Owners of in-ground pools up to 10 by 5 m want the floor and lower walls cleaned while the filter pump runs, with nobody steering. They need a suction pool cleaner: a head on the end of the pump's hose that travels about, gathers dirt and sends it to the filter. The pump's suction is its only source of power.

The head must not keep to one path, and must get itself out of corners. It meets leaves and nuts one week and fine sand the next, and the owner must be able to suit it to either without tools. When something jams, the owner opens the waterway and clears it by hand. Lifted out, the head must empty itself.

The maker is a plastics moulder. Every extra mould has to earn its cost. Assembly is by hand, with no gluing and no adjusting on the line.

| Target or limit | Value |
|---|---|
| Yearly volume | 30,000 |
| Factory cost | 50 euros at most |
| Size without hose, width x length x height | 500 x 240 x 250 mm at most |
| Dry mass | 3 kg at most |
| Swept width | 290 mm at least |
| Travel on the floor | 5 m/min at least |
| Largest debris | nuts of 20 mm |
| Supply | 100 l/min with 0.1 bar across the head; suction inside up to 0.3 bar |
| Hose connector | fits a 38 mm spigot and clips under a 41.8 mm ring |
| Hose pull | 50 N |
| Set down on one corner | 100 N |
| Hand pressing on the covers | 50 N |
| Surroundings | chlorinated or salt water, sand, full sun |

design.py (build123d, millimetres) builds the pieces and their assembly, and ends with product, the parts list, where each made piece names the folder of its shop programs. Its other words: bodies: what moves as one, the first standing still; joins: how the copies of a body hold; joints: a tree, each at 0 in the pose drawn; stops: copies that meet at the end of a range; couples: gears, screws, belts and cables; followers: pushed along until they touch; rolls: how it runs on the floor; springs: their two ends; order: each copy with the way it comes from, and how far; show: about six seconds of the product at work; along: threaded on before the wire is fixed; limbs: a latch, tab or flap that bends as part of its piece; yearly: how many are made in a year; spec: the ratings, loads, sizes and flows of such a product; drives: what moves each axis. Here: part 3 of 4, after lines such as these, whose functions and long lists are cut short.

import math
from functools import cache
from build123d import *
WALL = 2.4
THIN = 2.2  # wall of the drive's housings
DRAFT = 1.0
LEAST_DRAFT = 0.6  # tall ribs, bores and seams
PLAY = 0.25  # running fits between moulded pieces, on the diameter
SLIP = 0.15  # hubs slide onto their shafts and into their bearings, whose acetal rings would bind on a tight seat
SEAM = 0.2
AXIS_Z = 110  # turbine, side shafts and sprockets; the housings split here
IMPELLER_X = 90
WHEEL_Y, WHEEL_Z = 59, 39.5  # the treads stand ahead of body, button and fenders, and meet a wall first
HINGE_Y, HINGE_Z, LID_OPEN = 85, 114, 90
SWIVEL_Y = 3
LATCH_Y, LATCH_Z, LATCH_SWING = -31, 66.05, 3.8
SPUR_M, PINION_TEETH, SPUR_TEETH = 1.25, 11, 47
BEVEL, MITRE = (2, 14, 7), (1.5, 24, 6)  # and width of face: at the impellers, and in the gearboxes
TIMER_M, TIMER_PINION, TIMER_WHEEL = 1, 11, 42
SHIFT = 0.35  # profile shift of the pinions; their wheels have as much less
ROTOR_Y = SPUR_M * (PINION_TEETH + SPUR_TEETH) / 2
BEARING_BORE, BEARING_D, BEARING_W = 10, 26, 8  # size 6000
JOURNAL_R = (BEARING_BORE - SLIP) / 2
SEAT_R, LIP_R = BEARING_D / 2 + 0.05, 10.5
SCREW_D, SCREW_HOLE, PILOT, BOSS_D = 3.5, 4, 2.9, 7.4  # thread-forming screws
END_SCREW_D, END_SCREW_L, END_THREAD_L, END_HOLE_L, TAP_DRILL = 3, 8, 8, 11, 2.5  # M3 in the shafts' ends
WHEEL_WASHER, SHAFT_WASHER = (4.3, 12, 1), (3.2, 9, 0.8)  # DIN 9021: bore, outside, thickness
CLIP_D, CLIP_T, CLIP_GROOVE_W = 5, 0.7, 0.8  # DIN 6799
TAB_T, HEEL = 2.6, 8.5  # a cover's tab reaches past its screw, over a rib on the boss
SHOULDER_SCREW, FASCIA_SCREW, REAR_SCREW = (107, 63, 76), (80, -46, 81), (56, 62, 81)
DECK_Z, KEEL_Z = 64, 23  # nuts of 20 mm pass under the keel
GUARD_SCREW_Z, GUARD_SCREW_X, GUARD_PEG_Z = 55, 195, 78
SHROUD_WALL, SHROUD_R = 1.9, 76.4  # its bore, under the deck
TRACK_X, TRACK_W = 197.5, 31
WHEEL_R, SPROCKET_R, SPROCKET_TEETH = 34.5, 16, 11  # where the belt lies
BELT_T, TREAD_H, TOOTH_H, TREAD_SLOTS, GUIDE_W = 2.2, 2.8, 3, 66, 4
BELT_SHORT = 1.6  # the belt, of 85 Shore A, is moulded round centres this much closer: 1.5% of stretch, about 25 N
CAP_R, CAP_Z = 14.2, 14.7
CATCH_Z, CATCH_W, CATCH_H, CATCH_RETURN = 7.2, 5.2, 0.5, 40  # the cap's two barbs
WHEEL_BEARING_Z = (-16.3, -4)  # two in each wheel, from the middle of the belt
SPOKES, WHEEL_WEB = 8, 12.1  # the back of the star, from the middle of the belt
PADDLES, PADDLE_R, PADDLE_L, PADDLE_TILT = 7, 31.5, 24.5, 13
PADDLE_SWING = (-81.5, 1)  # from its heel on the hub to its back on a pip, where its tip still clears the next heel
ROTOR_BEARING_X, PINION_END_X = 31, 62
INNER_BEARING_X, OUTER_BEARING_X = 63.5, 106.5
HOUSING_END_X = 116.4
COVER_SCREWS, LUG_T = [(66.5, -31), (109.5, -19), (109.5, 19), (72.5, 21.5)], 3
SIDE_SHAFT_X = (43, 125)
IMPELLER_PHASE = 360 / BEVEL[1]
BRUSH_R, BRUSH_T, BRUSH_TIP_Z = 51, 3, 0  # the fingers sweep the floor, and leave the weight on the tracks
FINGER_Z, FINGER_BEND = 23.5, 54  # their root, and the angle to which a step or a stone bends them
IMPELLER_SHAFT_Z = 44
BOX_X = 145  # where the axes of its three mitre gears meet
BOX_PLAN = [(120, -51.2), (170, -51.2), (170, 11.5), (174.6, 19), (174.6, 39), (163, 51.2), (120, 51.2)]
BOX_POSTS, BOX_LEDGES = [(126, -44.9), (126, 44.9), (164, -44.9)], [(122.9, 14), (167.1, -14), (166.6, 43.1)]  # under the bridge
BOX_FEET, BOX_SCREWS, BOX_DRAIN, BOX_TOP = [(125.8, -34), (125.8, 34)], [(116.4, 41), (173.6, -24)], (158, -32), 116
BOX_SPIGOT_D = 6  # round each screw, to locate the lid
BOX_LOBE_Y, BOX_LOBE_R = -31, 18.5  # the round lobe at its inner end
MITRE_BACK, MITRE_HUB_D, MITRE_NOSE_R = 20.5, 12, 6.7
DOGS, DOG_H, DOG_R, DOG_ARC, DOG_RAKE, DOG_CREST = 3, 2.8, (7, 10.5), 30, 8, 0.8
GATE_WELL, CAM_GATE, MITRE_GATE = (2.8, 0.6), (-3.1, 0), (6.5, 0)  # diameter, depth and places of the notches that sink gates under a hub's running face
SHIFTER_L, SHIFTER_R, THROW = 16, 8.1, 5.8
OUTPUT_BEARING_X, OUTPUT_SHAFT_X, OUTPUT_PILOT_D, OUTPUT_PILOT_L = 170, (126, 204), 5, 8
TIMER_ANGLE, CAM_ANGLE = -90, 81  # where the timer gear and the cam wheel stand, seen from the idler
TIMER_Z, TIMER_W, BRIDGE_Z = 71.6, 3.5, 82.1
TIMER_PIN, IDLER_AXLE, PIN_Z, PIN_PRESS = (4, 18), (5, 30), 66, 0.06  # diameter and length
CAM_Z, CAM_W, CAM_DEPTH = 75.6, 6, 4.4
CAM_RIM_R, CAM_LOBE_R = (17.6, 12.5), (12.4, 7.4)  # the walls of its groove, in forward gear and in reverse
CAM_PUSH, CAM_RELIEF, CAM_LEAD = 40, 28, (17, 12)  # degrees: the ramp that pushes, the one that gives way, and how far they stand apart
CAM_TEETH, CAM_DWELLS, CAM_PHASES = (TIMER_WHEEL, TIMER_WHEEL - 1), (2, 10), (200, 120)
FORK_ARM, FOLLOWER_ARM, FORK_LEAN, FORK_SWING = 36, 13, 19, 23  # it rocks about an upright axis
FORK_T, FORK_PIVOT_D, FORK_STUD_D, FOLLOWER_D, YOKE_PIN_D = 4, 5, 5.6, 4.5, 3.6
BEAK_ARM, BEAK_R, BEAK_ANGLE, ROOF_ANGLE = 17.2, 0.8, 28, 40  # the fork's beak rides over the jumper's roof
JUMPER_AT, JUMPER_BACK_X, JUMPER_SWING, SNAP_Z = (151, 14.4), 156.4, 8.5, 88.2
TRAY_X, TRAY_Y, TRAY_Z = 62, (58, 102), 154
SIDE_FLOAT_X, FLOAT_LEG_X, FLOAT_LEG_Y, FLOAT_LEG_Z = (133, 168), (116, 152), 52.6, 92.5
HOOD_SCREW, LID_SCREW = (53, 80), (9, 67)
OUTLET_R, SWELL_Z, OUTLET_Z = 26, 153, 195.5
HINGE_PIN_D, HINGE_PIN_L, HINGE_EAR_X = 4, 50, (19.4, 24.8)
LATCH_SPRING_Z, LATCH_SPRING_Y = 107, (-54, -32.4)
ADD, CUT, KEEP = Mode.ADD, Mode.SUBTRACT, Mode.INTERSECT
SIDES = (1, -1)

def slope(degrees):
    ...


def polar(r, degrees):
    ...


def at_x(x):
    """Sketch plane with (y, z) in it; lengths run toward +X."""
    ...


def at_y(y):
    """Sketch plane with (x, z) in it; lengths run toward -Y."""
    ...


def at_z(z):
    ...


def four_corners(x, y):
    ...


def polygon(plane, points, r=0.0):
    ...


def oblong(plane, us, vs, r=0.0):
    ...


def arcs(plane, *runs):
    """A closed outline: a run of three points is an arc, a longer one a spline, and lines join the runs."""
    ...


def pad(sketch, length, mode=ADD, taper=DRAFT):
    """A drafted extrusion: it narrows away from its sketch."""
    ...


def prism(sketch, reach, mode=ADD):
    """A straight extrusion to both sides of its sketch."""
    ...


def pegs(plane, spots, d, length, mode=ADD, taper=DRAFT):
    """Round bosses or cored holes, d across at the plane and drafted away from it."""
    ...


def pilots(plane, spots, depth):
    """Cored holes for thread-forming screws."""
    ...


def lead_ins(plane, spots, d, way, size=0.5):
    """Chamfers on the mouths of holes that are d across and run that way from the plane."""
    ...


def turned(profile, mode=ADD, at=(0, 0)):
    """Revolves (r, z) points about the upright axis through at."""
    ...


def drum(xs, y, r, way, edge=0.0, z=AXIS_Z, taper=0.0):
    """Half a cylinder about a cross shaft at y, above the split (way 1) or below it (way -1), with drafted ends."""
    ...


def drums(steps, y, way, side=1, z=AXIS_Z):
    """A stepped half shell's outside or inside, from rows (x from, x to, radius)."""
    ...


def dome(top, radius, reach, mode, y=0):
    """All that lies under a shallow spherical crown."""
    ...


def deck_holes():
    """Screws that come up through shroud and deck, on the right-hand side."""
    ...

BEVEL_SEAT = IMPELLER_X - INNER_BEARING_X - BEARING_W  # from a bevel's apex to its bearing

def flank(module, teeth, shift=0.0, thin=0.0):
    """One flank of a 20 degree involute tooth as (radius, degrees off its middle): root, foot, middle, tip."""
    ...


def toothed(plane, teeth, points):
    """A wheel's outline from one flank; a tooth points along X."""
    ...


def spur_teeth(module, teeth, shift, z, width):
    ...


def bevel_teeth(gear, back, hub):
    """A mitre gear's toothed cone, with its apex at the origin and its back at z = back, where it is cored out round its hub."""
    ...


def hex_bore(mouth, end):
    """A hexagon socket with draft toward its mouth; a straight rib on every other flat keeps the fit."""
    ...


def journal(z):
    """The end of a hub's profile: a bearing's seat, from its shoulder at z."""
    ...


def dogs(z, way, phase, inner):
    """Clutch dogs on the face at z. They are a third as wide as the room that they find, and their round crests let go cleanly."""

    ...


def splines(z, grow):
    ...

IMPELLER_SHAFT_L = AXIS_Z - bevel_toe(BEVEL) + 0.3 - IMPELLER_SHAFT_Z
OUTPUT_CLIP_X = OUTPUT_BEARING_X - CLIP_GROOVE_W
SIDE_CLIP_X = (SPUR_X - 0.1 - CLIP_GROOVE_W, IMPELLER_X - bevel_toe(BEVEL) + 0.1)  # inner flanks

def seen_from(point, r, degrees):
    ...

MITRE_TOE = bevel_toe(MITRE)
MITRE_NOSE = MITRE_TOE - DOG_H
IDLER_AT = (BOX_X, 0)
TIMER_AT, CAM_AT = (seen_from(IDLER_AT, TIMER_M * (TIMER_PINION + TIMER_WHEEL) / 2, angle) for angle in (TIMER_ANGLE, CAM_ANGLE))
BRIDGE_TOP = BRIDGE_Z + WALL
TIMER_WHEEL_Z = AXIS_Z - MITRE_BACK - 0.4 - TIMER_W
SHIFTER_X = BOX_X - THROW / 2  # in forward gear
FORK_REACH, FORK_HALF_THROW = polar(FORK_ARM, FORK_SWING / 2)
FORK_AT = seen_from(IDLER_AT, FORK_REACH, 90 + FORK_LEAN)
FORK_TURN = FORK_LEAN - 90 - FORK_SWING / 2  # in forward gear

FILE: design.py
SNAP_X = (JUMPER_BACK_X, BOX_PLAN[3][0] - THIN - (AXIS_Z - SNAP_Z) * slope(LEAST_DRAFT))
SNAP_SPRING = (0.8, 7, 7, 21.5, round(SNAP_X[1] - SNAP_X[0] - 0.03, 1))  # wire, outside diameter, active coils, free length, fitted length


def box_plan(z, inset=0.0):
    with BuildSketch(at_z(z)) as sketch:
        add(polygon(Plane.XY, BOX_PLAN, 4))
        if inset:
            offset(amount=-inset)
    return sketch.sketch


def gearbox_shell(way):
    """The snouts on the split, for the case (way -1) or its lid (way 1). One centres in the drive frame's end, the other in the side frame."""
    spigot = drum((HOUSING_END_X - 1.5, BOX_PLAN[0][0] + 1.5), 0, LIP_R - 0.4, way, taper=-7)
    return [spigot, drum((BOX_PLAN[1][0] - 1.5, OUTPUT_BEARING_X + BEARING_W + SEAM + THIN), 0, SEAT_R + THIN, way)]


def gearbox_seats(way):
    bearing = OUTPUT_BEARING_X
    return drums([(110, 124, MITRE_HUB_D / 2 + 1.5), (bearing - 4, 182, LIP_R), (bearing - 0.2, bearing + BEARING_W + 0.2, SEAT_R)], 0, way)


def make_gearbox_case():
    """Everything goes in from above, onto three pins that are pressed into its floor."""
    floor = DECK_Z + THIN
    with BuildPart() as room:
        pad(box_plan(AXIS_Z, THIN), floor - AXIS_Z, taper=LEAST_DRAFT)
        for x, y in BOX_POSTS:
            corner = [[u - math.copysign(BOSS_D / 2, away), u + math.copysign(9, away)] for u, away in ((x, x - BOX_X), (y, y))]
            pad(oblong(at_z(floor), *corner, 3.4), BRIDGE_Z - floor, CUT, LEAST_DRAFT)
        pegs(at_z(floor), BOX_LEDGES, 4.2, BRIDGE_Z - floor, CUT, LEAST_DRAFT)
        pegs(at_z(floor), BOX_FEET, BOSS_D, CAM_Z - 0.4 - floor, CUT)
        pegs(at_z(floor), [IDLER_AT, TIMER_AT, CAM_AT], 9, TIMER_Z - 0.05 - floor, CUT)
    with BuildPart() as part:
        pad(box_plan(AXIS_Z), DECK_Z - AXIS_Z, taper=LEAST_DRAFT)
        add(gearbox_shell(-1))
        pegs(at_z(AXIS_Z), BOX_SCREWS, 8.6, -14)
        pegs(at_z(AXIS_Z), BOX_SCREWS, BOX_SPIGOT_D, 0.9, taper=5)
        add([room.part, *gearbox_seats(-1)], mode=CUT)
        pilots(at_z(AXIS_Z + 0.9), BOX_SCREWS, -12.4)
        pilots(at_z(BRIDGE_Z), BOX_POSTS, -14.5)
        pilots(at_z(DECK_Z), BOX_FEET, CAM_Z - DECK_Z)
        for spots, (d, _) in (([TIMER_AT, CAM_AT], TIMER_PIN), ([IDLER_AT], IDLER_AXLE)):
            pegs(at_z(PIN_Z), spots, d - PIN_PRESS, TIMER_Z - PIN_Z, CUT, 0)
            lead_ins(at_z(TIMER_Z - 0.05), spots, d - PIN_PRESS, -1, 0.3)
        pegs(at_z(DECK_Z), [BOX_DRAIN], 5, THIN, CUT, 0)
    return part.part

def make_gearbox_lid():
    hood, (x0, x1), y = MITRE[0] * MITRE[1] / 2 + 2, (x for x, _ in BOX_PLAN[:2]), FORK_AT[1]
    lobe = SIDE_FLOAT_X[0] - 0.1  # its end keeps the side float in place
    with BuildPart() as part:
        pad(box_plan(AXIS_Z), BOX_TOP - AXIS_Z)
        add([drum((x0 + 0.3, x1 - 0.3), 0, hood + THIN, 1, 2), drum((x0 + 0.5, lobe), BOX_LOBE_Y, BOX_LOBE_R, 1, 2), *gearbox_shell(1)])
        pegs(at_z(AXIS_Z), BOX_SCREWS, 8.6, LUG_T, taper=0)
        pad(box_plan(AXIS_Z, THIN), BOX_TOP - THIN - AXIS_Z, CUT)
        add([drum((x0 + THIN + 0.15, x1 - THIN - 0.15), 0, hood, 1), drum((x0 + THIN + 0.5, lobe - THIN), BOX_LOBE_Y, BOX_LOBE_R - THIN, 1), *gearbox_seats(1)], mode=CUT)
        pegs(at_z(AXIS_Z), BOX_SCREWS, SCREW_HOLE, LUG_T, CUT, 0)
        pegs(at_z(AXIS_Z), BOX_SCREWS, BOX_SPIGOT_D + SLIP, 1, CUT, 5)
        # The fork's upper pivot, and fins that keep jumper, spring and timer gear down
        pegs(at_z(BOX_TOP), [FORK_AT], FORK_PIVOT_D + SLIP, -THIN, CUT, 0)
        pad(oblong(at_z(BOX_TOP - THIN), (JUMPER_AT[0] + 1, x1), (y - 1, y + 1)), SNAP_Z + SNAP_SPRING[1] / 2 + 0.25 - BOX_TOP + THIN, taper=LEAST_DRAFT)
        pad(oblong(at_z(BOX_TOP - THIN), (BOX_X - 5, BOX_X + 5), (TIMER_AT[1] - 1, TIMER_AT[1] + 1)), TIMER_WHEEL_Z + TIMER_W + 0.2 - BOX_TOP + THIN, taper=LEAST_DRAFT)
    return part.part


def make_bridge():
    """Fits the case's walls, and steadies the idler's axle and the cam's pin. It carries fork and jumper, and its slot ends the fork's swing."""
    ends = [seen_from(FORK_AT, FOLLOWER_ARM, FORK_TURN + swing) for swing in (0, FORK_SWING)]
    plan = box_plan(BRIDGE_Z, THIN + (AXIS_Z - BRIDGE_Z) * slope(LEAST_DRAFT) + SLIP / 2)
    with BuildPart() as part:
        extrude(plan, WALL)
        pegs(at_z(BRIDGE_TOP), [JUMPER_AT], FORK_PIVOT_D - PLAY, 4.4, taper=LEAST_DRAFT)
        for way in SIDES:
            y = FORK_AT[1] + way * (SNAP_SPRING[1] / 2 + 0.2)
            pad(oblong(at_z(BRIDGE_TOP), (SNAP_X[0] + 5, SNAP_X[1] - 2), (y, y + way * 1.8)), 5.5)
        for spot, d in ((IDLER_AT, IDLER_AXLE[0] + 0.1), (CAM_AT, TIMER_PIN[0] + 0.1), (FORK_AT, FORK_PIVOT_D + SLIP), (TIMER_AT, TIMER_M * (TIMER_PINION + 4))):
            pegs(at_z(BRIDGE_Z), [spot], d, WALL, CUT, 0)
        pegs(at_z(BRIDGE_Z), BOX_POSTS, SCREW_HOLE, WALL, CUT, 0)
        with BuildSketch(at_z(BRIDGE_Z)):
            with Locations((Vector(ends[0]) + Vector(ends[1])) / 2):
                SlotOverall(math.dist(*ends) + FORK_STUD_D + 0.04, FORK_STUD_D + 0.8, rotation=FORK_LEAN)
        extrude(amount=WALL, mode=CUT)
    return part.part


def clutch_mitre(hub):
    """A mitre gear with three dogs round its nose."""
    bevel_teeth(MITRE, MITRE_BACK, hub)
    pegs(at_z(MITRE_TOE), [(0, 0)], 2 * MITRE_NOSE_R, -DOG_H, taper=0)
    dogs(MITRE_TOE, -1, 0, MITRE_NOSE_R - 0.5)


def make_forward_mitre():
    """Its stem slides over the side shaft's end into the outer bearing; its nose pilots the output shaft."""
    hub, seat = MITRE_HUB_D / 2, BOX_X - OUTER_BEARING_X - BEARING_W - 0.05
    with BuildPart() as part:
        clutch_mitre(hub + 0.15)
        turned([(0, MITRE_BACK), (hub + 0.15, MITRE_BACK), (hub, seat), *journal(seat)])
        hex_bore(seat + BEARING_W, BOX_X - SIDE_SHAFT_X[1] - 0.5)
        pegs(at_z(MITRE_NOSE), [(0, 0)], OUTPUT_PILOT_D + SLIP, OUTPUT_PILOT_L + 1, CUT, 0)
    return part.part


def sleeve_flank(z0, z1, play=0.0):
    """The clutch hub's sleeve and the bore that runs on it have the same draft, so their play is even."""
    return [(JOURNAL_R + 0.1 + play - (z - MITRE_NOSE) * slope(LEAST_DRAFT), z) for z in (z0, z1)]


def make_reverse_mitre():
    """Runs backward on the clutch hub's sleeve, right under its teeth, between the splines and the output bearing."""
    hub, end = 7.3, OUTPUT_BEARING_X - BOX_X - 0.05
    with BuildPart() as part:
        clutch_mitre(hub + 0.1)
        turned([(0, MITRE_BACK), (hub + 0.1, MITRE_BACK), (hub, end), (0, end)])
        turned([(0, MITRE_NOSE), *sleeve_flank(MITRE_NOSE, end - 1, 0.1), (5.8, end - 1), (5.8, end), (0, end)], CUT)
        pegs(at_z(end), [MITRE_GATE], GATE_WELL[0], -GATE_WELL[1], CUT, 20)
    return part.part


def make_clutch_hub():
    """On the output shaft's flats: crowned splines for the shifter, and a sleeve for the reverse gear. Z runs outward from the idler's axis."""
    half, end = MITRE_NOSE - 0.15, OUTPUT_CLIP_X - BOX_X - 0.05
    with BuildPart() as part:
        loft([splines(z, -abs(z) * slope(LEAST_DRAFT)) for z in (-half, 0, half)], ruled=True)
        turned([(0, half), *sleeve_flank(half, end - 0.4), (JOURNAL_R - 0.4, end), (0, end)])
        for mouth in (-half, end):
            hex_bore(mouth, (end - half) / 2)
    return part.part


def make_idler_mitre():
    """Joins the two mitre gears on a steel axle; the pinion on its back stands on the bridge and starts the timer train."""
    end = AXIS_Z - BRIDGE_TOP - 0.05
    with BuildPart() as part:
        bevel_teeth(MITRE, MITRE_BACK, TIMER_M * (TIMER_PINION + 3) / 2)
        spur_teeth(TIMER_M, TIMER_PINION, SHIFT, MITRE_BACK, end - MITRE_BACK)
        pegs(at_z(MITRE_TOE), [(0, 0)], IDLER_AXLE[0] + SLIP, end - MITRE_TOE, CUT, 0)
    return part.part


def make_timer_gear():
    """Its wheel lies over the bridge, and its long pinion reaches down through it. Z runs from the wheel's underside."""
    length = TIMER_WHEEL_Z - TIMER_Z
    with BuildPart() as part:
        spur_teeth(TIMER_M, TIMER_WHEEL, -SHIFT, 0, TIMER_W)
        loft([toothed(at_z(z), TIMER_PINION, flank(TIMER_M, TIMER_PINION, SHIFT, thin)) for z, thin in ((-length, 0.02), (0, 0.02 - length * slope(LEAST_DRAFT)))], ruled=True)
        pegs(at_z(-length), [(0, 0)], TIMER_PIN[0] + SLIP, length, CUT, 0)
        pegs(at_z(TIMER_W), [(0, 0)], TIMER_PIN[0] + 1, -TIMER_W - 1, CUT)
    return part.part


def make_cam_pinion():
    """The timer's second wheel, on the idler's axle, with the pinion that turns the cam."""
    length = BRIDGE_Z - 0.1 - TIMER_Z
    with BuildPart() as part:
        spur_teeth(TIMER_M, TIMER_WHEEL, -SHIFT, 0, TIMER_W)
        spur_teeth(TIMER_M, TIMER_PINION, SHIFT, TIMER_W, length - TIMER_W)
        pegs(at_z(0), [(0, 0)], IDLER_AXLE[0] + SLIP, length, CUT, 0)
    return part.part


def cam_wheel(teeth, dwell, way):
    """Turns anticlockwise (way 1) or clockwise. The rim's hump, along X, pushes the fork into reverse and the lobe pushes it back;
    each time the other wall has given way, so that the fork is free to snap."""

    def wall(radii, *turns):
        (high, low), corners = radii, [*turns, turns[0] + 360]
        ends = list(zip((high, low, low, high, high), corners))
        runs = [[polar(r0, -way * t0), polar((r0 + r1) / 2, -way * (t0 + t1) / 2), polar(r1, -way * t1)] for (r0, t0), (r1, t1) in zip(ends, ends[1:])]
        return arcs(at_z(CAM_W - CAM_DEPTH), *runs)

    opens, returns, hub = -CAM_PUSH - CAM_LEAD[0], dwell + CAM_LEAD[1], 4.2
    hollow = [[polar(r, -way * t) for t in turns] for r, turns in ((CAM_LOBE_R[0] - THIN, (returns + CAM_PUSH + 2, 180, opens + 356)), (hub + 0.2, (opens + 375, 180, returns + 14)))]
    with BuildPart() as part:
        spur_teeth(TIMER_M, teeth, (TIMER_WHEEL - teeth) / 2 - SHIFT, 0, CAM_W)
        pad(wall(CAM_RIM_R, -CAM_PUSH, 0, dwell, dwell + CAM_RELIEF), CAM_DEPTH, CUT, -LEAST_DRAFT)
        pad(wall(CAM_LOBE_R, opens, opens + CAM_RELIEF, returns, returns + CAM_PUSH), CAM_DEPTH, taper=LEAST_DRAFT)
        pad(arcs(at_z(CAM_W), *hollow), -CAM_DEPTH, CUT)
        pegs(at_z(CAM_W), [(CAM_RIM_R[1] + 3.6, 0)], 2.8, -CAM_DEPTH, CUT)
        pegs(at_z(0), [(0, 0)], 2 * hub, TIMER_Z - CAM_Z)
        pegs(at_z(TIMER_Z - CAM_Z), [CAM_GATE], *GATE_WELL, CUT, 20)
        pegs(at_z(CAM_W), [(0, 0)], 2 * hub, BRIDGE_Z - 0.1 - CAM_Z - CAM_W, taper=0)
        pegs(at_z(TIMER_Z - CAM_Z), [(0, 0)], TIMER_PIN[0] + SLIP, BRIDGE_Z - TIMER_Z, CUT, 0)
    return part.part


def make_cam_wheel_a():
    return cam_wheel(CAM_TEETH[0], CAM_DWELLS[0], 1)


def make_cam_wheel_b():
    return cam_wheel(CAM_TEETH[1], CAM_DWELLS[1], -1)


def make_shifter():
    """A spool on the clutch hub's splines. Its groove is so wide that the fork passes its dead centre before it takes the shifter along."""
    half, r = SHIFTER_L / 2, DOG_R[1]
    groove = polar(FORK_HALF_THROW, FORK_LEAN)[0] + (YOKE_PIN_D + 0.1 - THROW) / 2
    with BuildPart() as part:
        turned([(0, -half), (r, -half), (r, -groove), (SHIFTER_R, -groove), (SHIFTER_R, groove), (r, groove), (r, half), (0, half)])
        for way in SIDES:
            dogs(way * half, way, 180 / DOGS, DOG_R[0])
        loft([splines(z, SLIP / 2 + abs(z) * slope(LEAST_DRAFT)) for z in (-half, 0, half)], ruled=True, mode=CUT)
    return part.part


def make_fork():
    """A plate along X: its yoke pushes the shifter from above and below, its follower hangs in the cam's groove, and its beak bears on the jumper."""
    foot, top, mouth, reach = BRIDGE_TOP + 0.05, BOX_TOP - THIN - 0.3, DOG_R[1] + 0.4, MITRE_TOE - 0.4
    end, heel, pivot = FORK_ARM + YOKE_PIN_D / 2 + 0.6, FOLLOWER_ARM + 2.6, FORK_PIVOT_D / 2
    plate = [(-3, foot), (heel, foot), (heel, AXIS_Z - reach), (end, AXIS_Z - reach), (end, AXIS_Z + reach), (25.5, AXIS_Z + reach), (17.2, top), (-3, top)]
    toward = 90 - FORK_LEAN
    tip = polar(BEAK_ARM + BEAK_R / math.sin(math.radians(BEAK_ANGLE)), toward)
    with BuildPart() as beak:
        prism(polygon(at_z(SNAP_Z), [(-2.5, 0), seen_from(tip, -18, toward + BEAK_ANGLE), tip, seen_from(tip, -6, toward - BEAK_ANGLE)], BEAK_R), 3)
        pad(oblong(at_y(0), (-5, 12), (SNAP_Z - 2.1, SNAP_Z + 2.1)), -20, KEEP, LEAST_DRAFT)
    with BuildPart() as part:
        prism(polygon(at_y(0), plate), FORK_T / 2)
        prism(oblong(at_y(0), (22.3, 60), (AXIS_Z - mouth, AXIS_Z + mouth), 10), FORK_T, CUT)
        add(beak.part)
        turned([(0, BRIDGE_Z + 0.1), (pivot - 0.4, BRIDGE_Z + 0.1), (pivot, BRIDGE_Z + 0.5), (pivot, BOX_TOP - 0.6), (pivot - 0.5, BOX_TOP - 0.1), (0, BOX_TOP - 0.1)])
        low, r, stud = CAM_Z + CAM_W - CAM_DEPTH + 0.3, FOLLOWER_D / 2, FORK_STUD_D / 2
        turned([(0, low), (r - 0.4, low), (r, low + 0.4), (r, BRIDGE_Z - 0.2), (stud, BRIDGE_Z + 0.3), (stud, foot + 3), (0, foot + 6)], at=(FOLLOWER_ARM, 0))
        for way in SIDES:
            pegs(at_z(AXIS_Z + way * mouth), [(FORK_ARM, 0)], YOKE_PIN_D, way * (SHIFTER_R + 0.3 - mouth), taper=0)
    return part.part


def make_jumper():
    """A sprung lever whose roof holds the fork at either end of its swing, and throws it over the middle. Drawn at rest."""
    (x, y), ridge, (cos, sin) = seen_from(FORK_AT, BEAK_ARM, -FORK_SWING / 2), FORK_AT[1], polar(1, ROOF_ANGLE)
    peak, foot, (u, v) = (x + (BEAK_R - (ridge - y) * sin) / cos, ridge), BRIDGE_TOP + 0.05, JUMPER_AT
    eaves = [seen_from(peak, 7, way * (90 - ROOF_ANGLE)) for way in SIDES]
    head = [peak, eaves[1], (JUMPER_BACK_X, eaves[1][1]), (JUMPER_BACK_X, eaves[0][1]), eaves[0]]
    with BuildPart() as part:
        for z in (foot, 2 * SNAP_Z - foot - 0.1):
            pad(polygon(at_z(SNAP_Z), head, BEAK_R), z - SNAP_Z, taper=LEAST_DRAFT)
        arm = [(u - 2, v), (u + 2.5, v), (JUMPER_BACK_X - 0.3, ridge - 4), (eaves[1][0] + 0.3, ridge - 4)]
        pad(polygon(at_z(SNAP_Z), arm), foot - SNAP_Z)
        for z in (foot, AXIS_Z - MITRE_BACK - 0.4):
            pegs(at_z(SNAP_Z), [JUMPER_AT], FORK_PIVOT_D + 3.6, z - SNAP_Z)
        pegs(at_z(foot), [JUMPER_AT], FORK_PIVOT_D, 5, CUT, 0)
        pegs(at_z(foot), [(JUMPER_BACK_X - 3.3, ridge)], 2.8, 5.4, CUT)
    return part.part


def make_snap_spring():
    wire, d, *_, length = SNAP_SPRING
    return sleeve(d - 2 * wire, d, length)


# ---------------------------------------------------------------- tracks and wheels

BELT_Y, BELT_Z = WHEEL_Y - BELT_SHORT, AXIS_Z - BELT_SHORT
PULLEYS = [((0, BELT_Z), SPROCKET_R), ((-BELT_Y, WHEEL_Z), WHEEL_R), ((BELT_Y, WHEEL_Z), WHEEL_R)]


def belt_turns():
    """For each pulley, the directions in which the belt's back faces as it comes on and goes off."""
    reach = math.hypot(BELT_Y, BELT_Z - WHEEL_Z)
    flank_angle = math.degrees(math.atan2(BELT_Y, BELT_Z - WHEEL_Z) + math.asin((WHEEL_R - SPROCKET_R) / reach))
    return [(flank_angle, 180 - flank_angle), (180 - flank_angle, 270), (270, 360 + flank_angle)]


def belt_line(x, offset):
    runs = [[(y + u, z + v) for u, v in (polar(r + offset, a) for a in (a0, (a0 + a1) / 2, a1))] for ((y, z), r), (a0, a1) in zip(PULLEYS, belt_turns())]
    return arcs(at_x(x), *runs)


def belt_places(count, offset, start=0.0):
    """Evenly spaced places on the belt from the top of the sprocket: X across it, Y along it, Z out of it."""
    way = belt_line(0, offset).outer_wire()
    first = way.param_at_point((0, 0, BELT_Z + SPROCKET_R + offset))
    places = []
    for k in range(count):
        share = (first + (k + start) / count) % 1
        point, out = way @ share, (way % share).cross(Vector(1, 0, 0))
        places.append(Plane(point, (1, 0, 0), out if out.dot(point - Vector(0, 0, 60)) > 0 else -out).location)
    return places


def tread_slots(side):
    """The wedge-shaped slots that open to one edge: long and short in turn, so that the lugs zigzag."""
    slots = []
    for start, end, wide, narrow in ((0.25 * side, -4.5, 3.3, 1.1), (-0.25 * side, 7.5, 1.5, 1)):
        with BuildPart() as slot:
            loft([oblong(at_x(side * (TRACK_W / 2 + 0.5)), (-wide, wide), (-0.2, TREAD_H + 0.8)), oblong(at_x(side * end), (-narrow, narrow), (0.1, TREAD_H + 0.4))], ruled=True)
        slots += [place * slot.part for place in belt_places(TREAD_SLOTS // 2, BELT_T, start)]
    return slots


def make_track():
    """An endless belt, drawn as moulded; two rows of teeth, pitched on its neutral line, leave a guide groove between them."""
    # A round ring would run more evenly, but the mould takes the drawn shape; a thin back keeps the ripple to 3 N
    edge, lean, neutral = TRACK_W / 2, TRACK_W / 2 * slope(LEAST_DRAFT), BELT_T / 2
    count = round(belt_line(0, neutral).outer_wire().length / (2 * math.pi * (SPROCKET_R + neutral) / SPROCKET_TEETH))
    with BuildPart() as tooth:
        section = [(-2.4, 0.6 - neutral), (-1.2, -TOOTH_H - neutral), (1.2, -TOOTH_H - neutral), (2.4, 0.6 - neutral)]
        pad(polygon(at_x(GUIDE_W / 2), section), 10.5, taper=LEAST_DRAFT)
        mirror(about=Plane.YZ)
    with BuildPart() as part:
        loft([belt_line(x, BELT_T + TREAD_H - lean * bool(x)) for x in (-edge, 0, edge)], ruled=True)
        loft([belt_line(x, lean * bool(x)) for x in (-edge, 0, edge)], ruled=True, mode=CUT)
        add([place * tooth.part for place in belt_places(count, neutral, -0.25)])
        add([*tread_slots(1), *tread_slots(-1)], mode=CUT)
    return part.part


def catch_slots():
    """Two slots up the wheel's hub, between its ribs; the cap's barbs catch under their ends."""
    with BuildPart() as slot:
        foot = WHEEL_BEARING_Z[0] - 1
        pad(oblong(at_z(foot), (12.4, 16.5), (-CATCH_W / 2 - 0.6, CATCH_W / 2 + 0.6)), CATCH_Z - foot, taper=LEAST_DRAFT)
    return [slot.part.rotate(Axis.Z, 180 / SPOKES + turn) for turn in (0, 180)]


def make_wheel():
    """Z runs outward from the middle of the belt; the middle rib runs in the belt's groove."""
    face, bed, web = TRACK_W / 2, WHEEL_R - TOOTH_H - 0.1, WHEEL_WEB
    flange = [(WHEEL_R + 0.1, face), (WHEEL_R + 0.1, face - WALL), (bed, face - WALL - 0.15), (bed, 1.7), (WHEEL_R - 0.1, 1.4)]
    inside, step = bed - THIN, 360 / SPOKES
    with BuildPart() as rib:
        pad(oblong(at_z(web), (14, inside + 1.5), (-1, 1)), -web - 13, taper=LEAST_DRAFT)
    with BuildPart() as ridge:
        pad(polygon(at_z(face - 1), [(21, -0.7), (33, -0.7), (33, 0.7), (21, 0.7)]), 1.7, taper=0)
    with BuildPart() as window:
        foot = [polar(inside - 0.05, way * (step / 2 - 2.4)) for way in SIDES]
        outline = [foot[1], (inside - 0.05, 0), foot[0]], [foot[0], (21.6, 6.6), (18, 0), (21.6, -6.6), foot[1]]
        loft([arcs(at_z(z), *([(24 + (x - 24) * grow, y * grow) for x, y in run] for run in outline)) for z, grow in ((web, 1), (web + 4, 1.02))], ruled=True)
    with BuildPart() as dimple:
        extrude(polygon(at_z(face - 1.8), [(16.2, -2.6), (20.8, 0), (16.2, 2.6)], 0.5), 2)
    with BuildPart() as part:
        turned([(inside + 0.1, face), *flange, *((r, -z) for r, z in reversed(flange)), (inside + 0.35, -face), (inside, web)])
        (foot, ledge), bore = WHEEL_BEARING_Z, SEAT_R
        outer_seat = [(bore + 0.6, CAP_Z), (bore + 0.16, CAP_Z - 0.5), (bore - 0.03, ledge), (LIP_R + 0.6, ledge)]
        inner_seat = [(LIP_R + 0.5, foot + BEARING_W), (bore - 0.03, foot + BEARING_W), (bore + 0.05, foot + 0.4), (bore + 0.4, foot)]
        turned([(15, foot), (15.3, web), (inside + 1, web), (inside + 1, CAP_Z), *outer_seat, *inner_seat])
        with BuildPart(mode=Mode.PRIVATE) as notch:  # a blade goes in here to prise the cap off
            pad(oblong(at_z(CAP_Z), (12, 16.6), (-2.2, 2.2), 0.6), -1.4, taper=5)
        add(notch.part.rotate(Axis.Z, 90 + step / 2), mode=CUT)
        add(catch_slots(), mode=CUT)
        add([piece.part.rotate(Axis.Z, k * step) for k in range(SPOKES) for piece in (rib, ridge)])
        add([piece.part.rotate(Axis.Z, (k + turn) * step) for k in range(SPOKES) for piece, turn in ((window, 0.5), (dimple, 0))], mode=CUT)
        pegs(at_z(web + 0.5), [polar(inside - 0.3, 1.5 * step)], 4.4, face + 0.7 - web - 0.5, taper=5)  # the mark by which its turns are counted
    return part.part


def make_hub_cap():
    """Snaps into the wheel's hub, over its screw; the barbs slope both ways, so it comes off with about 20 N."""
    low, r, half = BEARING_W / 2 + 0.2, SEAT_R, CATCH_W / 2
    skirt = [(r - 1.15, CAP_Z - 0.4), (r - 1, low), (r - 0.3, low), (r - 0.05, low + 0.4), (r + 0.08, CAP_Z)]
    crest = CATCH_Z - CATCH_H / slope(CATCH_RETURN)
    barb = [(r - 0.6, low + 0.4), (r - 0.05, low + 0.4), (r + CATCH_H, crest - 0.3), (r + CATCH_H, crest), (r - 0.05, CATCH_Z + 0.05), (r - 0.6, CATCH_Z + 0.05)]
    with BuildPart() as part:
        turned([(0, CAP_Z + 0.1), *skirt, (CAP_R, CAP_Z), (CAP_R, CAP_Z + 3), (0, CAP_Z + 3)])
        dome(CAP_Z + 2.4, 84, CAP_R + 1, KEEP)
        with BuildPart(mode=Mode.PRIVATE) as barbs:
            turned(barb)
            prism(oblong(at_x(0), (0.3 - half, half - 0.3), (0, CAP_Z)), 20, KEEP)
        add(barbs.part)
        for side in SIDES:
            for way in SIDES:
                pad(oblong(at_z(low), (side * 10, side * 14), (way * half, way * (half + 1.8))), CAP_Z - 0.5 - low, CUT, LEAST_DRAFT)
    return part.part


def make_sprocket():
    """Z runs outward from the middle of the belt; its journal runs in the gearbox's bearing. The belt slides on along its teeth."""
    tip, root, half = SPROCKET_R - 0.15, SPROCKET_R - TOOTH_H - 0.25, 13
    web, seat, spigot = OUTPUT_SHAFT_X[1] - TRACK_X, OUTPUT_BEARING_X + BEARING_W + 0.15 - TRACK_X, JOURNAL_R + 0.035

    def teeth(z, thin):
        return toothed(at_z(z), SPROCKET_TEETH, [(root - thin, 9.3), (root + 0.5 - thin, 8.8 - 4.5 * thin), ((root + tip) / 2 + 0.2 - thin, 7.7 - 4.5 * thin), (tip - thin, 6 - 4.5 * thin)])

    with BuildPart() as part:
        loft([teeth(z, abs(z) * slope(DRAFT)) for z in (-half, 0, half)], ruled=True)
        turned([(0, half), (root - 0.2, half), (root - 0.2, half + 1.2), (root - 0.8, half + 1.8), (0, half + 1.8)])
        turned([(0, web + WALL), (9.6, web + WALL), (10.4, half + 1.8), (0, half + 1.8)], CUT)
        turned([(6.3, -half), (10.7, -half), (10, web), (6.9, web)], CUT)
        turned([(0, -half), (6.3, -half), (6.1, seat), (spigot, seat), (spigot - 0.08, seat - BEARING_W + 0.4), (spigot - 0.4, seat - BEARING_W), (0, seat - BEARING_W)])
        hex_bore(seat - BEARING_W, web)
        pegs(at_z(web), [(0, 0)], END_SCREW_D + 0.4, WALL, CUT, 0)
    return part.part


# ---------------------------------------------------------------- bought parts


def make_inner_ring():
    with BuildPart() as part:
        race = [(7.5, 2.5), (6.8, 3.2), (6.8, BEARING_W - 3.2), (7.5, BEARING_W - 2.5)]
        turned([(BEARING_BORE / 2, 0), (7.5, 0), *race, (7.5, BEARING_W), (BEARING_BORE / 2, BEARING_W)])
    return part.part


def make_outer_ring():
    r, w = BEARING_D / 2, BEARING_W
    with BuildPart() as part:
        balls = [(10.2, w - 1), (8.6, w - 1.5), (6.85, w - 3.25), (6.85, 3.25), (8.6, 1.5), (10.2, 1)]
        turned([(10.2, 0), (r - 0.3, 0), (r, 0.3), (r, w - 0.3), (r - 0.3, w), (10.2, w), *balls])
    return part.part


def pan_screw(d, length, head_d, head_h, point):
    with BuildPart() as part:
        turned([(0, -length), (d / 2 - point / 2, -length), (d / 2, point - length), (d / 2, 0), (head_d / 2, 0), (head_d / 2, 0.58 * head_h), (0.34 * head_d, head_h), (0, head_h)])
        for us, vs in (((-0.27 * head_d, 0.27 * head_d), (-0.4, 0.4)), ((-0.4, 0.4), (-0.27 * head_d, 0.27 * head_d))):
            extrude(oblong(at_z(head_h), us, vs), -1.4, mode=CUT)
    return part.part


def make_tapping_screw(length):
    return pan_screw(SCREW_D, length, 6.6, 2.9, 2.8)


def make_end_screw():
    return pan_screw(END_SCREW_D, END_SCREW_L, 5.6, 2.4, 0.35)


def sleeve(bore, d, length):
    """Washers and coil springs."""
    with BuildPart() as part:
        turned([(bore / 2, 0), (d / 2, 0), (d / 2, length), (bore / 2, length)])
    return part.part


def make_clip():
    with BuildPart() as part:
        add(sleeve(CLIP_D, 11, CLIP_T))
        extrude(polygon(at_z(0), [(0, -2.05), (6, -2.6), (6, 2.6), (0, 2.05)]), CLIP_T, mode=CUT)
    return part.part


def make_grooved_pin():
    with BuildPart() as part:
        add(make_dowel(HINGE_PIN_D, HINGE_PIN_L))
        pegs(at_z(HINGE_PIN_L - 5), [(0, 0)], HINGE_PIN_D + 0.07, 4.5, taper=0)
    return part.part


def make_dowel(d, length):
    with BuildPart() as part:
        edge = d / 10
        turned([(0, 0), (d / 2 - edge, 0), (d / 2, edge), (d / 2, length - edge), (d / 2 - edge, length), (0, length)])
    return part.part


# ---------------------------------------------------------------- where everything stands

HALVES = {"right": Location(), "left": Rot(0, 0, 180)}  # the left side is the right one, turned end for end
OPEN = Pos(0, HINGE_Y, HINGE_Z) * Rot(-LID_OPEN, 0, 0) * Pos(0, -HINGE_Y, -HINGE_Z)
ROTOR_ENDS = [Pos(0, ROTOR_Y, 0) * half for half in HALVES.values()]
DOWN = Rot(180, 0, 0)


def across(x, y=0.0, z=AXIS_Z, way=1):
    """The place of a piece whose Z axis lies across the cleaner, toward +X or -X, with its X axis to the rear."""
    return Plane((x, y, z), (0, 1, 0), (way, 0, 0)).location


def each_half(*places):
    return [half * place for half in HALVES.values() for place in places]


def each_end(place):
    return [end * place for end in ROTOR_ENDS]


def paddle_place(k):
    angle = 360 * k / PADDLES
    lie = angle + 90 + 180 / PADDLES - PADDLE_TILT
    y, z = polar(PADDLE_R, angle)
    return Plane((0, ROTOR_Y + y, AXIS_Z + z), (0, *polar(1, lie)), (0, *polar(1, lie - 90))).location


def in_mesh(driver, toward, teeth=TIMER_WHEEL):
    """The turn of a timer wheel that puts a gap on the tooth of a pinion, which stands turned by driver."""
    return toward + 180 + 180 / teeth - (driver - toward) * TIMER_PINION / teeth


def cam_turn(teeth, phase, way):
    """The turn, to the nearest tooth, of a cam wheel whose hump has passed the follower by that phase."""
    x, y = (a - b for a, b in zip(seen_from(FORK_AT, FOLLOWER_ARM, FORK_TURN), CAM_AT))
    turn, pitch = in_mesh(SECOND_TURN, CAM_ANGLE, teeth), 360 / teeth
    return turn + round((math.degrees(math.atan2(y, x)) + way * phase - turn) / pitch) * pitch


IDLER_TURN = 180 / MITRE[1]
FIRST_TURN = in_mesh(-IDLER_TURN, TIMER_ANGLE)
SECOND_TURN = in_mesh(FIRST_TURN, TIMER_ANGLE + 180)
CAMS = [half * Pos(*CAM_AT, CAM_Z) * Rot(0, 0, cam_turn(*cam)) for half, *cam in zip(HALVES.values(), CAM_TEETH, CAM_PHASES, SIDES)]
IMPELLERS = [Pos(side * IMPELLER_X, 0, 0) * Rot(0, 0, -side * IMPELLER_PHASE) for side in SIDES]
IMPELLER_BEVELS = [place * Pos(0, 0, AXIS_Z) * DOWN for place in IMPELLERS]
WHEELS = {f"{half} {end} wheel": across(side * TRACK_X, way * WHEEL_Y, WHEEL_Z, side) for half, side in zip(HALVES, SIDES) for end, way in (("front", -1), ("rear", 1))}

# Each bearing: its place, the body of its inner ring, the body of its outer ring
BEARINGS = [
    *((place, "turbine", "head") for place in each_end(across(ROTOR_BEARING_X))),
    *((half * across(x), f"{name} side shaft", "head") for name, half in HALVES.items() for x in (INNER_BEARING_X, OUTER_BEARING_X)),
    *((half * Pos(IMPELLER_X, 0, z), f"{name} impeller", "head") for name, half in HALVES.items() for z in (AXIS_Z - BEVEL_SEAT - BEARING_W, DECK_Z)),
    *((half * across(OUTPUT_BEARING_X), f"{name} track", "head") for name, half in HALVES.items()),
    *((place * Pos(0, 0, z), "head", name) for name, place in WHEELS.items() for z in WHEEL_BEARING_Z),
]
WHEEL_WASHERS = [place * Pos(0, 0, WHEEL_BEARING_Z[1] + BEARING_W + 0.1) for place in WHEELS.values()]
BEVEL_WASHERS = [place * Pos(0, 0, IMPELLER_SHAFT_Z + IMPELLER_SHAFT_L) for place in IMPELLERS]
END_SCREWS = [
    *each_end(across(PINION_END_X)),
    *(place * Pos(0, 0, SHAFT_WASHER[2]) for place in BEVEL_WASHERS),
    *each_half(across(OUTPUT_SHAFT_X[1] + WALL)),
    *(place * Pos(0, 0, IMPELLER_SHAFT_Z - WALL) * DOWN for place in IMPELLERS),
]
CLIPS = each_half(*(across(x + 0.05) for x in (*SIDE_CLIP_X, OUTPUT_CLIP_X)))
BRUSHES = [place * Pos(way * BRUSH_R, 0, 0) * Rot(0, 0, 180 * (way < 0)) for place in IMPELLERS for way in SIDES]

# Thread-forming screws, by the step that puts them in
SHORT_SCREWS = {
    "bridge": each_half(*(Pos(x, y, BRIDGE_TOP) for x, y in BOX_POSTS)),
    "gearbox lid": each_half(*(Pos(x, y, AXIS_Z + LUG_T) for x, y in BOX_SCREWS)),
    "gear cover": [Pos(side * x, y, AXIS_Z + LUG_T) for side in SIDES for x, y in COVER_SCREWS],
    "shoulder": [Pos(x, y, SHOULDER_SCREW[2] + TAB_T + 0.05) for x, y in four_corners(*SHOULDER_SCREW[:2])],
    "fascia": [Pos(side * FASCIA_SCREW[0], FASCIA_SCREW[1], FASCIA_SCREW[2] + TAB_T + 0.05) for side in SIDES],
    "rear cover": [Pos(side * REAR_SCREW[0], REAR_SCREW[1], REAR_SCREW[2] + TAB_T + 0.05) for side in SIDES],
    "wheel": [place * Pos(0, 0, WHEEL_WASHER[2]) for place in WHEEL_WASHERS],
    "lid": [OPEN * Pos(side * LID_SCREW[0], LID_SCREW[1], TRAY_Z + WALL) for side in SIDES],
    "hood": [OPEN * Pos(side * HOOD_SCREW[0], HOOD_SCREW[1], TRAY_Z) * DOWN for side in SIDES],
}
LONG_SCREWS = {
    "deck": each_half(*(Pos(x, y, DECK_Z - WALL - SHROUD_WALL) * DOWN for x, y in deck_holes())),
    "guard": each_half(across(GUARD_SCREW_X + WALL, 0, GUARD_SCREW_Z)),
}

# Wire, outside diameter, active coils, free length, fitted length
LATCH_SPRING = (0.7, 7, 10, 27, LATCH_SPRING_Y[1] - LATCH_SPRING_Y[0])


def make_latch_spring():
    wire, d, *_, length = LATCH_SPRING
    return sleeve(d - 2 * wire, d, length)


# ---------------------------------------------------------------- the product

WHITE, PALE, GREY, DARK, BLACK, STEEL_BLUE, BLUE = (f"{c} plastic" for c in ("#ececf0", "#d6d6d6", "#a2a2a6", "#3a3a3c", "#18181a", "#9db4c6", "#1553b8"))
MADE = {
    ("ASA", WHITE): ["Chassis", "Fascia", "Rear cover", "Lid", "Hood"],
    ("ASA", GREY): ["Shoulder", "Guard"],
    ("ASA", PALE): ["Wheel"],
    ("ASA", BLACK): ["Badge"],
    ("ASA", DARK): ["Side frame"],
    ("ABS", PALE): ["Drive frame"],
    ("ABS", STEEL_BLUE): ["Gear cover A", "Gear cover B", "Upper chamber"],
    ("ABS", BLACK): ["Gearbox case", "Gearbox lid"],
    ("PP", DARK): ["Shroud", "Impeller", "Funnel"],
    ("PP", GREY): ["Inlet reducer"],
    ("acetal (POM)", GREY): ["Latch", "Collar"],
    ("acetal (POM)", BLUE): ["Swivel"],
    ("acetal (POM)", STEEL_BLUE): ["Paddle"],
    ("acetal (POM)", BLACK): ["Rotor half", "Sprocket", "Clutch hub", "Shifter", "Fork", "Bridge"],
    ("acetal (POM)", PALE): ["Key wheel", "Pinion"],
    ("acetal (POM)", WHITE): ["Hub cap", "Spur wheel", "Bevel gear", "Forward mitre", "Reverse mitre", "Idler mitre", "Timer gear", "Cam pinion", "Cam wheel A", "Cam wheel B", "Jumper"],
    ("HDPE", WHITE): ["Thrust washer"],
    ("TPU", "#262628 plastic"): ["Track"],
    ("TPE", "#b8b8ba plastic"): ["Brush"],
    ("TPE", BLUE): ["Front seal", "Rear seal"],
    ("TPE", DARK): ["Bung"],
    ("foam", WHITE): ["Float"],
    ("foam", DARK): ["Side float"],
    ("stainless steel 316", "stainless steel"): ["Rotor shaft", "Side shaft", "Impeller shaft", "Output shaft", "Latch spring", "Snap spring"],  # the coiler buys the springs' wire in
}
STAINLESS = {"material": "stainless steel 316", "finish": "stainless steel"}
BEARING = {"bought": "acetal ball bearing 6000, 10 x 26 x 8, 316 balls", "material": "acetal (POM)", "finish": WHITE}

PIECES = {name: {"folder": name.lower().replace(" ", "_"), "material": material, "finish": finish} for (material, finish), names in MADE.items() for name in names} | {
    "Inner ring": BEARING | {"grams": 1.1, "finish": BLUE},
    "Outer ring": BEARING | {"grams": 5.5},
    "Short screw": {"bought": "TAPPING 3.5x13"} | STAINLESS,
    "Long screw": {"bought": "TAPPING 3.5x16"} | STAINLESS,
    "End screw": {"bought": "ISO7045 M3x8"} | STAINLESS,  # bought with a nylon locking patch
    "Washer": {"bought": "DIN 9021 washer 4.3 x 12 x 1", "grams": 0.8} | STAINLESS,
    "Small washer": {"bought": "DIN 9021 washer 3.2 x 9 x 0.8", "grams": 0.35} | STAINLESS,
    "Clip": {"bought": "DIN6799 5"} | STAINLESS,
    "Timer pin": {"bought": "ISO2338 4x18"} | STAINLESS,
    "Idler axle": {"bought": "ISO2338 5x30"} | STAINLESS,
    "Hinge pin": {"bought": "ISO 8745 grooved pin 4 x 50", "grams": 5} | STAINLESS,
}
PIECES["Badge"]["set"] = True

X, Y, Z = [1, 0, 0], [0, 1, 0], [0, 0, 1]


def back(way):
    return [-u for u in way]


def named(piece, *numbers):
    return [f"{piece}-{n}" for n in numbers]


def screws(step):
    """The thread-forming screws of one step; the right half's come first."""
    piece, groups = ("Short screw", SHORT_SCREWS) if step in SHORT_SCREWS else ("Long screw", LONG_SCREWS)
    steps = [name for name, places in groups.items() for _ in places]
    return [f"{piece}-{n}" for n, name in enumerate(steps, 1) if name == step]


def bearings(body):
    return [n for n, (_, *bodies) in enumerate(BEARINGS, 1) if body in bodies]


def rings(body):
    """The bearing rings that turn with a body."""
    return [f"{'Inner' if BEARINGS[n - 1][1] == body else 'Outer'} ring-{n}" for n in bearings(body)]


def bearing(n):
    return [f"Inner ring-{n}", f"Outer ring-{n}"]


def hinge(name, at, axis, on="head", **more):
    return {"name": name, "type": "hinge", "on": on, "moves": name, "at": list(at), "axis": axis, **more}


def put(what, way=None, travel=None, **more):
    return {"put": [what] if isinstance(what, str) else what} | ({"from": way, "travel": travel} if way else {}) | more


def group(name, *steps):
    return {"group": name, "steps": list(steps)}


def drive_train(half):
    """Bodies, joints, gearing and steps of assembly for one side, from its spur wheel to its track."""
    side = SIDES[list(HALVES).index(half)]
    k, out = 1 + (side < 0), [side, 0, 0]
    first, second = f"Timer gear-{k}", f"Cam pinion-{k}"
    impeller_bevel, brushes, pins = f"Bevel gear-{k + 2}", named("Brush", 2 * k - 1, 2 * k), named("Timer pin", 2 * k - 1, 2 * k)
    cam, (spur_clip, toe_clip, output_clip) = f"Cam wheel {'AB'[k - 1]}-1", named("Clip", *range(3 * k - 2, 3 * k + 1))
    wheels = {f"{half} front wheel": 2 * k - 1, f"{half} rear wheel": 2 * k}

    def own(piece):
        return f"{piece}-{k}"

    def its(name):
        return f"{half} {name}"

    def at(x, y=0.0, z=AXIS_Z):
        return [side * x, side * y, z]

    def own_screws(step):
        both = screws(step)
        return both[: len(both) // 2] if side > 0 else both[len(both) // 2 :]

    def geared(follows, drive, ratio, *between):
        return {"follows": its(follows), "drive": drive, "ratio": ratio, "between": list(between)}

    (inner, outer), (output,) = bearings(its("side shaft")), bearings(its("track"))
    bodies = {
        its("side shaft"): [*map(own, ("Side shaft", "Spur wheel", "Bevel gear", "Forward mitre")), spur_clip, toe_clip, *rings(its("side shaft"))],
        its("impeller"): [*map(own, ("Impeller", "Impeller shaft", "Small washer", "Bung")), impeller_bevel, *brushes, *named("End screw", k + 2, k + 6), *rings(its("impeller"))],
        its("idler"): [own("Idler mitre")],
        its("reverse gear"): [own("Reverse mitre")],
        its("first timer gear"): [first],
        its("second timer gear"): [second],
        its("cam"): [cam],
        its("fork"): [own("Fork")],
        its("jumper"): [own("Jumper")],
        its("shifter"): [own("Shifter")],
        its("track"): [own("Output shaft"), own("Clutch hub"), output_clip, own("Sprocket"), f"End screw-{k + 4}", *rings(its("track"))],
        **{name: [f"Wheel-{n}", f"Hub cap-{n}", *rings(name)] for name, n in wheels.items()},
    }
    joins = [[brush, own("Impeller"), "snap"] for brush in brushes] + [[f"Hub cap-{n}", f"Wheel-{n}", "snap"] for n in wheels.values()]
    joins += [[own("Bung"), own("Impeller"), "press"], *([pin, own("Gearbox case"), "press"] for pin in (*pins, own("Idler axle")))]
    joints = [
        hinge(its("side shaft"), at(IMPELLER_X), out),
        hinge(its("impeller"), at(IMPELLER_X, 0, DECK_Z), Z),
        hinge(its("idler"), at(*IDLER_AT, BRIDGE_TOP), Z),
        hinge(its("reverse gear"), at(BOX_X + MITRE_BACK), out),
        hinge(its("first timer gear"), at(*TIMER_AT, TIMER_Z), Z),
        hinge(its("second timer gear"), at(*IDLER_AT, TIMER_Z), Z),
        hinge(its("cam"), at(*CAM_AT, CAM_Z), Z),
        hinge(its("track"), at(OUTPUT_BEARING_X), out),
        hinge(its("fork"), at(*FORK_AT, BRIDGE_TOP), Z, range=[0, FORK_SWING]),
        hinge(its("jumper"), at(*JUMPER_AT, BRIDGE_TOP), back(Z), range=[0, JUMPER_SWING]),
        hinge(its("shifter"), at(SHIFTER_X), out, its("track"), type="slide", range=[0, THROW]),
        *(hinge(name, WHEELS[name].position, out) for name in wheels),
    ]
    stops = [{"joint": its("fork"), "at": swing, "between": [own("Fork"), own("Bridge")]} for swing in (0, FORK_SWING)]
    springs = [{"copy": own("Snap spring"), "from": [its("jumper"), at(SNAP_X[0], FORK_AT[1], SNAP_Z)], "to": ["head", at(SNAP_X[0] + SNAP_SPRING[-1], FORK_AT[1], SNAP_Z)]}]
    timer = -TIMER_PINION / TIMER_WHEEL
    couples = [
        geared("side shaft", "turbine", side * PINION_TEETH / SPUR_TEETH, own("Spur wheel"), own("Pinion")),
        geared("impeller", its("side shaft"), -1, impeller_bevel, own("Bevel gear")),
        geared("idler", its("side shaft"), -1, own("Idler mitre"), own("Forward mitre")),
        geared("reverse gear", its("idler"), 1, own("Reverse mitre"), own("Idler mitre")),
        geared("first timer gear", its("idler"), timer, first, own("Idler mitre")),
        geared("second timer gear", its("first timer gear"), timer, second, first),
        geared("cam", its("second timer gear"), -TIMER_PINION / CAM_TEETH[k - 1], cam, second),
        *({"follows": name, "drive": its("track"), "between": [f"Wheel-{n}", own("Sprocket")], "belt": own("Track")} for name, n in wheels.items()),
    ]
    followers = [  # the last is the dog clutch: the track turns with the mitre gear that the shifter lies in
        {"joint": its("fork"), "between": [own("Fork"), cam], "pushed": True},
        {"joint": its("jumper"), "between": [own("Jumper"), own("Fork")], "toward": -1},
        {"joint": its("shifter"), "between": [own("Shifter"), own("Fork")], "pushed": True},
        {"joint": its("track"), "between": [own("Shifter"), own("Forward mitre"), own("Reverse mitre")], "pushed": True},
    ]
    across_shaft = [0, -side, 0]
    shafts = [
        group(its("impeller shaft"), put(own("Impeller shaft")), put(impeller_bevel, Z, 20), put(own("Small washer"), Z, 5), put(f"End screw-{k + 2}", Z, 12)),
        put("@" + its("impeller shaft"), Z, 90),
        group(
            its("side shaft"),
            put(own("Side shaft")),
            put(toe_clip, across_shaft, 16),
            put(own("Bevel gear"), back(out), 42),
            put(bearing(inner), back(out), 32),
            put(own("Spur wheel"), back(out), 25),
            put(spur_clip, across_shaft, 35),
            put(bearing(outer), out, 22),
        ),
    ]
    timer_train = ([*pins, own("Idler axle")], second, cam, own("Bridge"), own_screws("bridge"), first, own("Jumper"), own("Idler mitre"))
    drive = [
        put(f"Gear cover {'AB'[k - 1]}-1", Z, 40),
        put(own_screws("gear cover"), Z, 40),
        group(
            its("output"),
            put(own("Output shaft")),
            put(output_clip, across_shaft, 12),
            *(put(own(piece), back(out), 50) for piece in ("Reverse mitre", "Clutch hub", "Shifter", "Forward mitre")),
            put(bearing(output), out, 40),
            put(own("Fork"), back(across_shaft), 30),
        ),
        group(its("gearbox"), put(own("Gearbox case")), *(put(part, Z, 60) for part in (*timer_train, "@" + its("output"), own("Snap spring"), own("Gearbox lid"), own_screws("gearbox lid")))),
        put("@" + its("gearbox"), out, 100),
        put(own("Side frame"), out, 85),  # it lines the gearbox up before that is screwed down
        put(own("Shroud"), back(Z), 60),
        put(own_screws("deck"), back(Z), 80),
        group(its("impeller"), put(own("Impeller")), put(brushes, back(Z), 50)),
        *(put(part, back(Z), 80) for part in ("@" + its("impeller"), f"End screw-{k + 6}", own("Bung"))),
    ]
    running_gear = [put(own("Sprocket"), out, 40), put(f"End screw-{k + 4}", out, 20)]
    for name, n in wheels.items():
        hub = [put(bearing(number), way, 25) for number, way in zip(bearings(name), (back(out), out))]
        running_gear += [group(name, put(f"Wheel-{n}"), *hub), put("@" + name, out, 35), put(f"Washer-{n}", out, 20), put(screws("wheel")[n - 1], out, 30), put(f"Hub cap-{n}", out, 15)]
    running_gear += [put(own("Track"), out, 40)]  # stretched over one wheel while the other is turned
    running_gear += [put(own("Guard"), out, 45), put(own_screws("guard"), out, 40)]
    return {"bodies": bodies, "joins": joins, "joints": joints, "stops": stops, "springs": springs, "couples": couples, "followers": followers, "shafts": shafts, "drive": drive, "running gear": running_gear}


TRAINS = [drive_train(half) for half in HALVES]
PADDLE_NAMES = [f"paddle {n}" for n in range(1, PADDLES + 1)]
TOWER_BEARINGS = [bearings(f"{half} impeller") for half in HALVES]


def fingers(n, place):
    """A brush's fingers bend at their root, against the way that their impeller turns."""
    root, side = Plane(place * Pos(0, 0, FINGER_Z)), math.copysign(1, place.position.X)
    box = [[-30, -5, BRUSH_TIP_Z - 1], [25, 5, FINGER_Z]]
    return {"name": f"fingers {n}", "of": f"Brush-{n}", "box": box, "at": list(root.origin), "axis": list(root.x_dir * side), "range": [0, FINGER_BEND]}


LIMBS = [fingers(n, place) for n, place in enumerate(BRUSHES, 1)]


def of_both(key):
    return [item for train in TRAINS for item in train[key]]


product = {
    "name": "Tracked suction pool cleaner",
    "yearly": 30000,
    "pieces": PIECES,
    "bodies": {
        "head": ["Chassis-1"],
        "turbine": ["Rotor shaft-1", *named("Rotor half", 1, 2), "Key wheel-1", *named("Pinion", 1, 2), *named("End screw", 1, 2), *rings("turbine")],
        **{name: [f"Paddle-{n}"] for n, name in enumerate(PADDLE_NAMES, 1)},
        **TRAINS[0]["bodies"],
        **TRAINS[1]["bodies"],
        "lid": ["Upper chamber-1", "Front seal-1", "Rear seal-1", "Lid-1", "Hood-1", "Float-1", "Thrust washer-1", "Collar-1", *screws("lid"), *screws("hood")],
        "swivel": ["Swivel-1"],
        "latch": ["Latch-1"],
    },
    "joins": [
        *of_both("joins"),
        ["Badge-1", "Fascia-1", "stake"],
        ["Hinge pin-1", "Drive frame-1", "press"],
        ["Funnel-1", "Chassis-1", "snap"],
        ["Inlet reducer-1", "Drive frame-1", "snap"],
        ["Collar-1", "Upper chamber-1", "snap"],
        ["Front seal-1", "Upper chamber-1", "overmould"],
        ["Rear seal-1", "Upper chamber-1", "overmould"],
    ],
    "joints": [
        hinge("turbine", (0, ROTOR_Y, AXIS_Z), back(X)),
        *(hinge(name, paddle_place(k).position, X, "turbine", range=list(PADDLE_SWING), after={"turbine": 360 * (k - 3) / PADDLES}, holds_by="load") for k, name in enumerate(PADDLE_NAMES)),
        *of_both("joints"),
        hinge("latch", (0, LATCH_Y, LATCH_Z), X, range=[0, LATCH_SWING]),
        hinge("lid", (0, HINGE_Y, HINGE_Z), X, range=[0, LID_OPEN], after={"latch": LATCH_SWING}),
        hinge("swivel", (OPEN * Pos(0, SWIVEL_Y, OUTLET_Z)).position, Y, "lid"),
    ],
    "stops": [
        *({"joint": name, "at": at, "between": [f"Paddle-{n}", "Rotor half-1"]} for n, name in enumerate(PADDLE_NAMES, 1) for at in PADDLE_SWING),
        *({"joint": "lid", "at": at, "between": ["Upper chamber-1", "Drive frame-1"]} for at in (0, LID_OPEN)),
        {"joint": "latch", "at": 0, "between": ["Latch-1", "Drive frame-1"]},
        {"joint": "latch", "at": LATCH_SWING, "between": ["Latch-1", "Fascia-1"]},
        *of_both("stops"),
    ],
    "limbs": LIMBS,
    "couples": of_both("couples"),
    "followers": of_both("followers"),
    "springs": [{"copy": "Latch spring-1", "from": ["head", [0, LATCH_SPRING_Y[0], LATCH_SPRING_Z]], "to": ["latch", [0, LATCH_SPRING_Y[1], LATCH_SPRING_Z]]}, *of_both("springs")],
    # The one motor is the water turbine: the hose's regulator leaves it 0.1 bar at most, which stalls it at 0.32 N m. There are no cables, boards or sensors.
    # At 210 to 290 rpm the wheels make ten turns in 25 to 18 s, and each track reverses once in 68 to 48 s.
    "drives": [{"joint": "turbine", "by": ["Drive frame-1", "Rotor half-1"], "rated": 0.16, "peak": 0.32, "speed": 1800}],
    # Its floats leave it 1.2 N of weight in water, with the centre of buoyancy 4 mm over the centre of mass. The brushes carry none of it.
    # By estimate the vortex in each shroud draws it to the surface with 0.9 N and the mouth with 0.7 N, so the treads (friction 0.8) pull 2 N up a wall.
    # Climbing takes 1.5 N of these 2.5 N; what is left with keel and rims 23 mm above the surface must be measured.
    # The wheels run on the tracks and the tracks on the floor; both sprockets drive, and the wheels only follow
    "rolls": {"along": back(Y), "wheels": [[name, f"Wheel-{n}"] for n, name in enumerate(WHEELS, 1)], "driven_by": "right front wheel"},
    "order": [
        put("Chassis-1"),
        put("Funnel-1", back(Z), 60),
        put("Latch-1", Z, 50),
        group("drive frame", put("Drive frame-1"), *(put(bearing(n), way, 50) for pair in TOWER_BEARINGS for n, way in zip(pair, (Z, back(Z))))),
        put("@drive frame", Z, 125),
        *of_both("shafts"),
        group(
            "rotor",
            put("Rotor shaft-1"),
            put("Rotor half-1", X, 65),
            put(named("Paddle", *range(1, PADDLES + 1)), back(X), 80),
            put("Rotor half-2", back(X), 65),
            put("Key wheel-1", X, 45),
            *(step for n, way in ((1, X), (2, back(X))) for step in (group(f"pinion {n}", put(f"Pinion-{n}"), put(bearing(n), back(way), 12)), put(f"@pinion {n}", way, 30), put(f"End screw-{n}", way, 12))),
        ),
        group("cross drive", put("@rotor"), *(put(f"@{half} side shaft", back(Y), 30) for half in HALVES)),
        put("@cross drive", Z, 60),
        *of_both("drive"),
        # The hinge pin is pressed straight in, while nothing stands on its axis
        group("upper chamber", put("Upper chamber-1"), put(["Front seal-1", "Rear seal-1"], back(Y), 5)),  # the seals come on the chamber, as its second shot
        put("@upper chamber", Z, 80),
        put("Hinge pin-1", X, 200),
        *(step for n, way in ((1, X), (2, back(X))) for step in (group(f"shoulder {n}", put(f"Shoulder-{n}"), put(f"Side float-{n}", back(way), 80)), put(f"@shoulder {n}", Z, 90))),
        put(screws("shoulder"), Z, 90),
        put("Latch spring-1", back(Y), 80),
        group("fascia", put("Fascia-1"), put("Badge-1", back(Y), 15)),
        put("@fascia", back(Y), 80),
        put("Rear cover-1", Y, 130),
        put([*screws("fascia"), *screws("rear cover")], Z, 90),
        *of_both("running gear"),
        group("lid", put("Lid-1"), put("Float-1", Y, 30), put("Hood-1", Y, 30), put(screws("hood"), back(Y), 20)),
        *(put(part, Y, 70) for part in ("@lid", screws("lid"), "Thrust washer-1", "Swivel-1", "Collar-1")),
        put("Inlet reducer-1", back(Z), 50),
    ],
    "show": [
        {"move": {"turbine": 720}, "seconds": 1.3, "steady": True},
        {"move": {"latch": LATCH_SWING}, "seconds": 0.3},
        {"move": {"lid": LID_OPEN}, "seconds": 1.2},
        {"move": {"latch": 0}, "seconds": 0.3},
        {"move": {"turbine": 3600, "swivel": 270}, "seconds": 3, "steady": True},
    ],
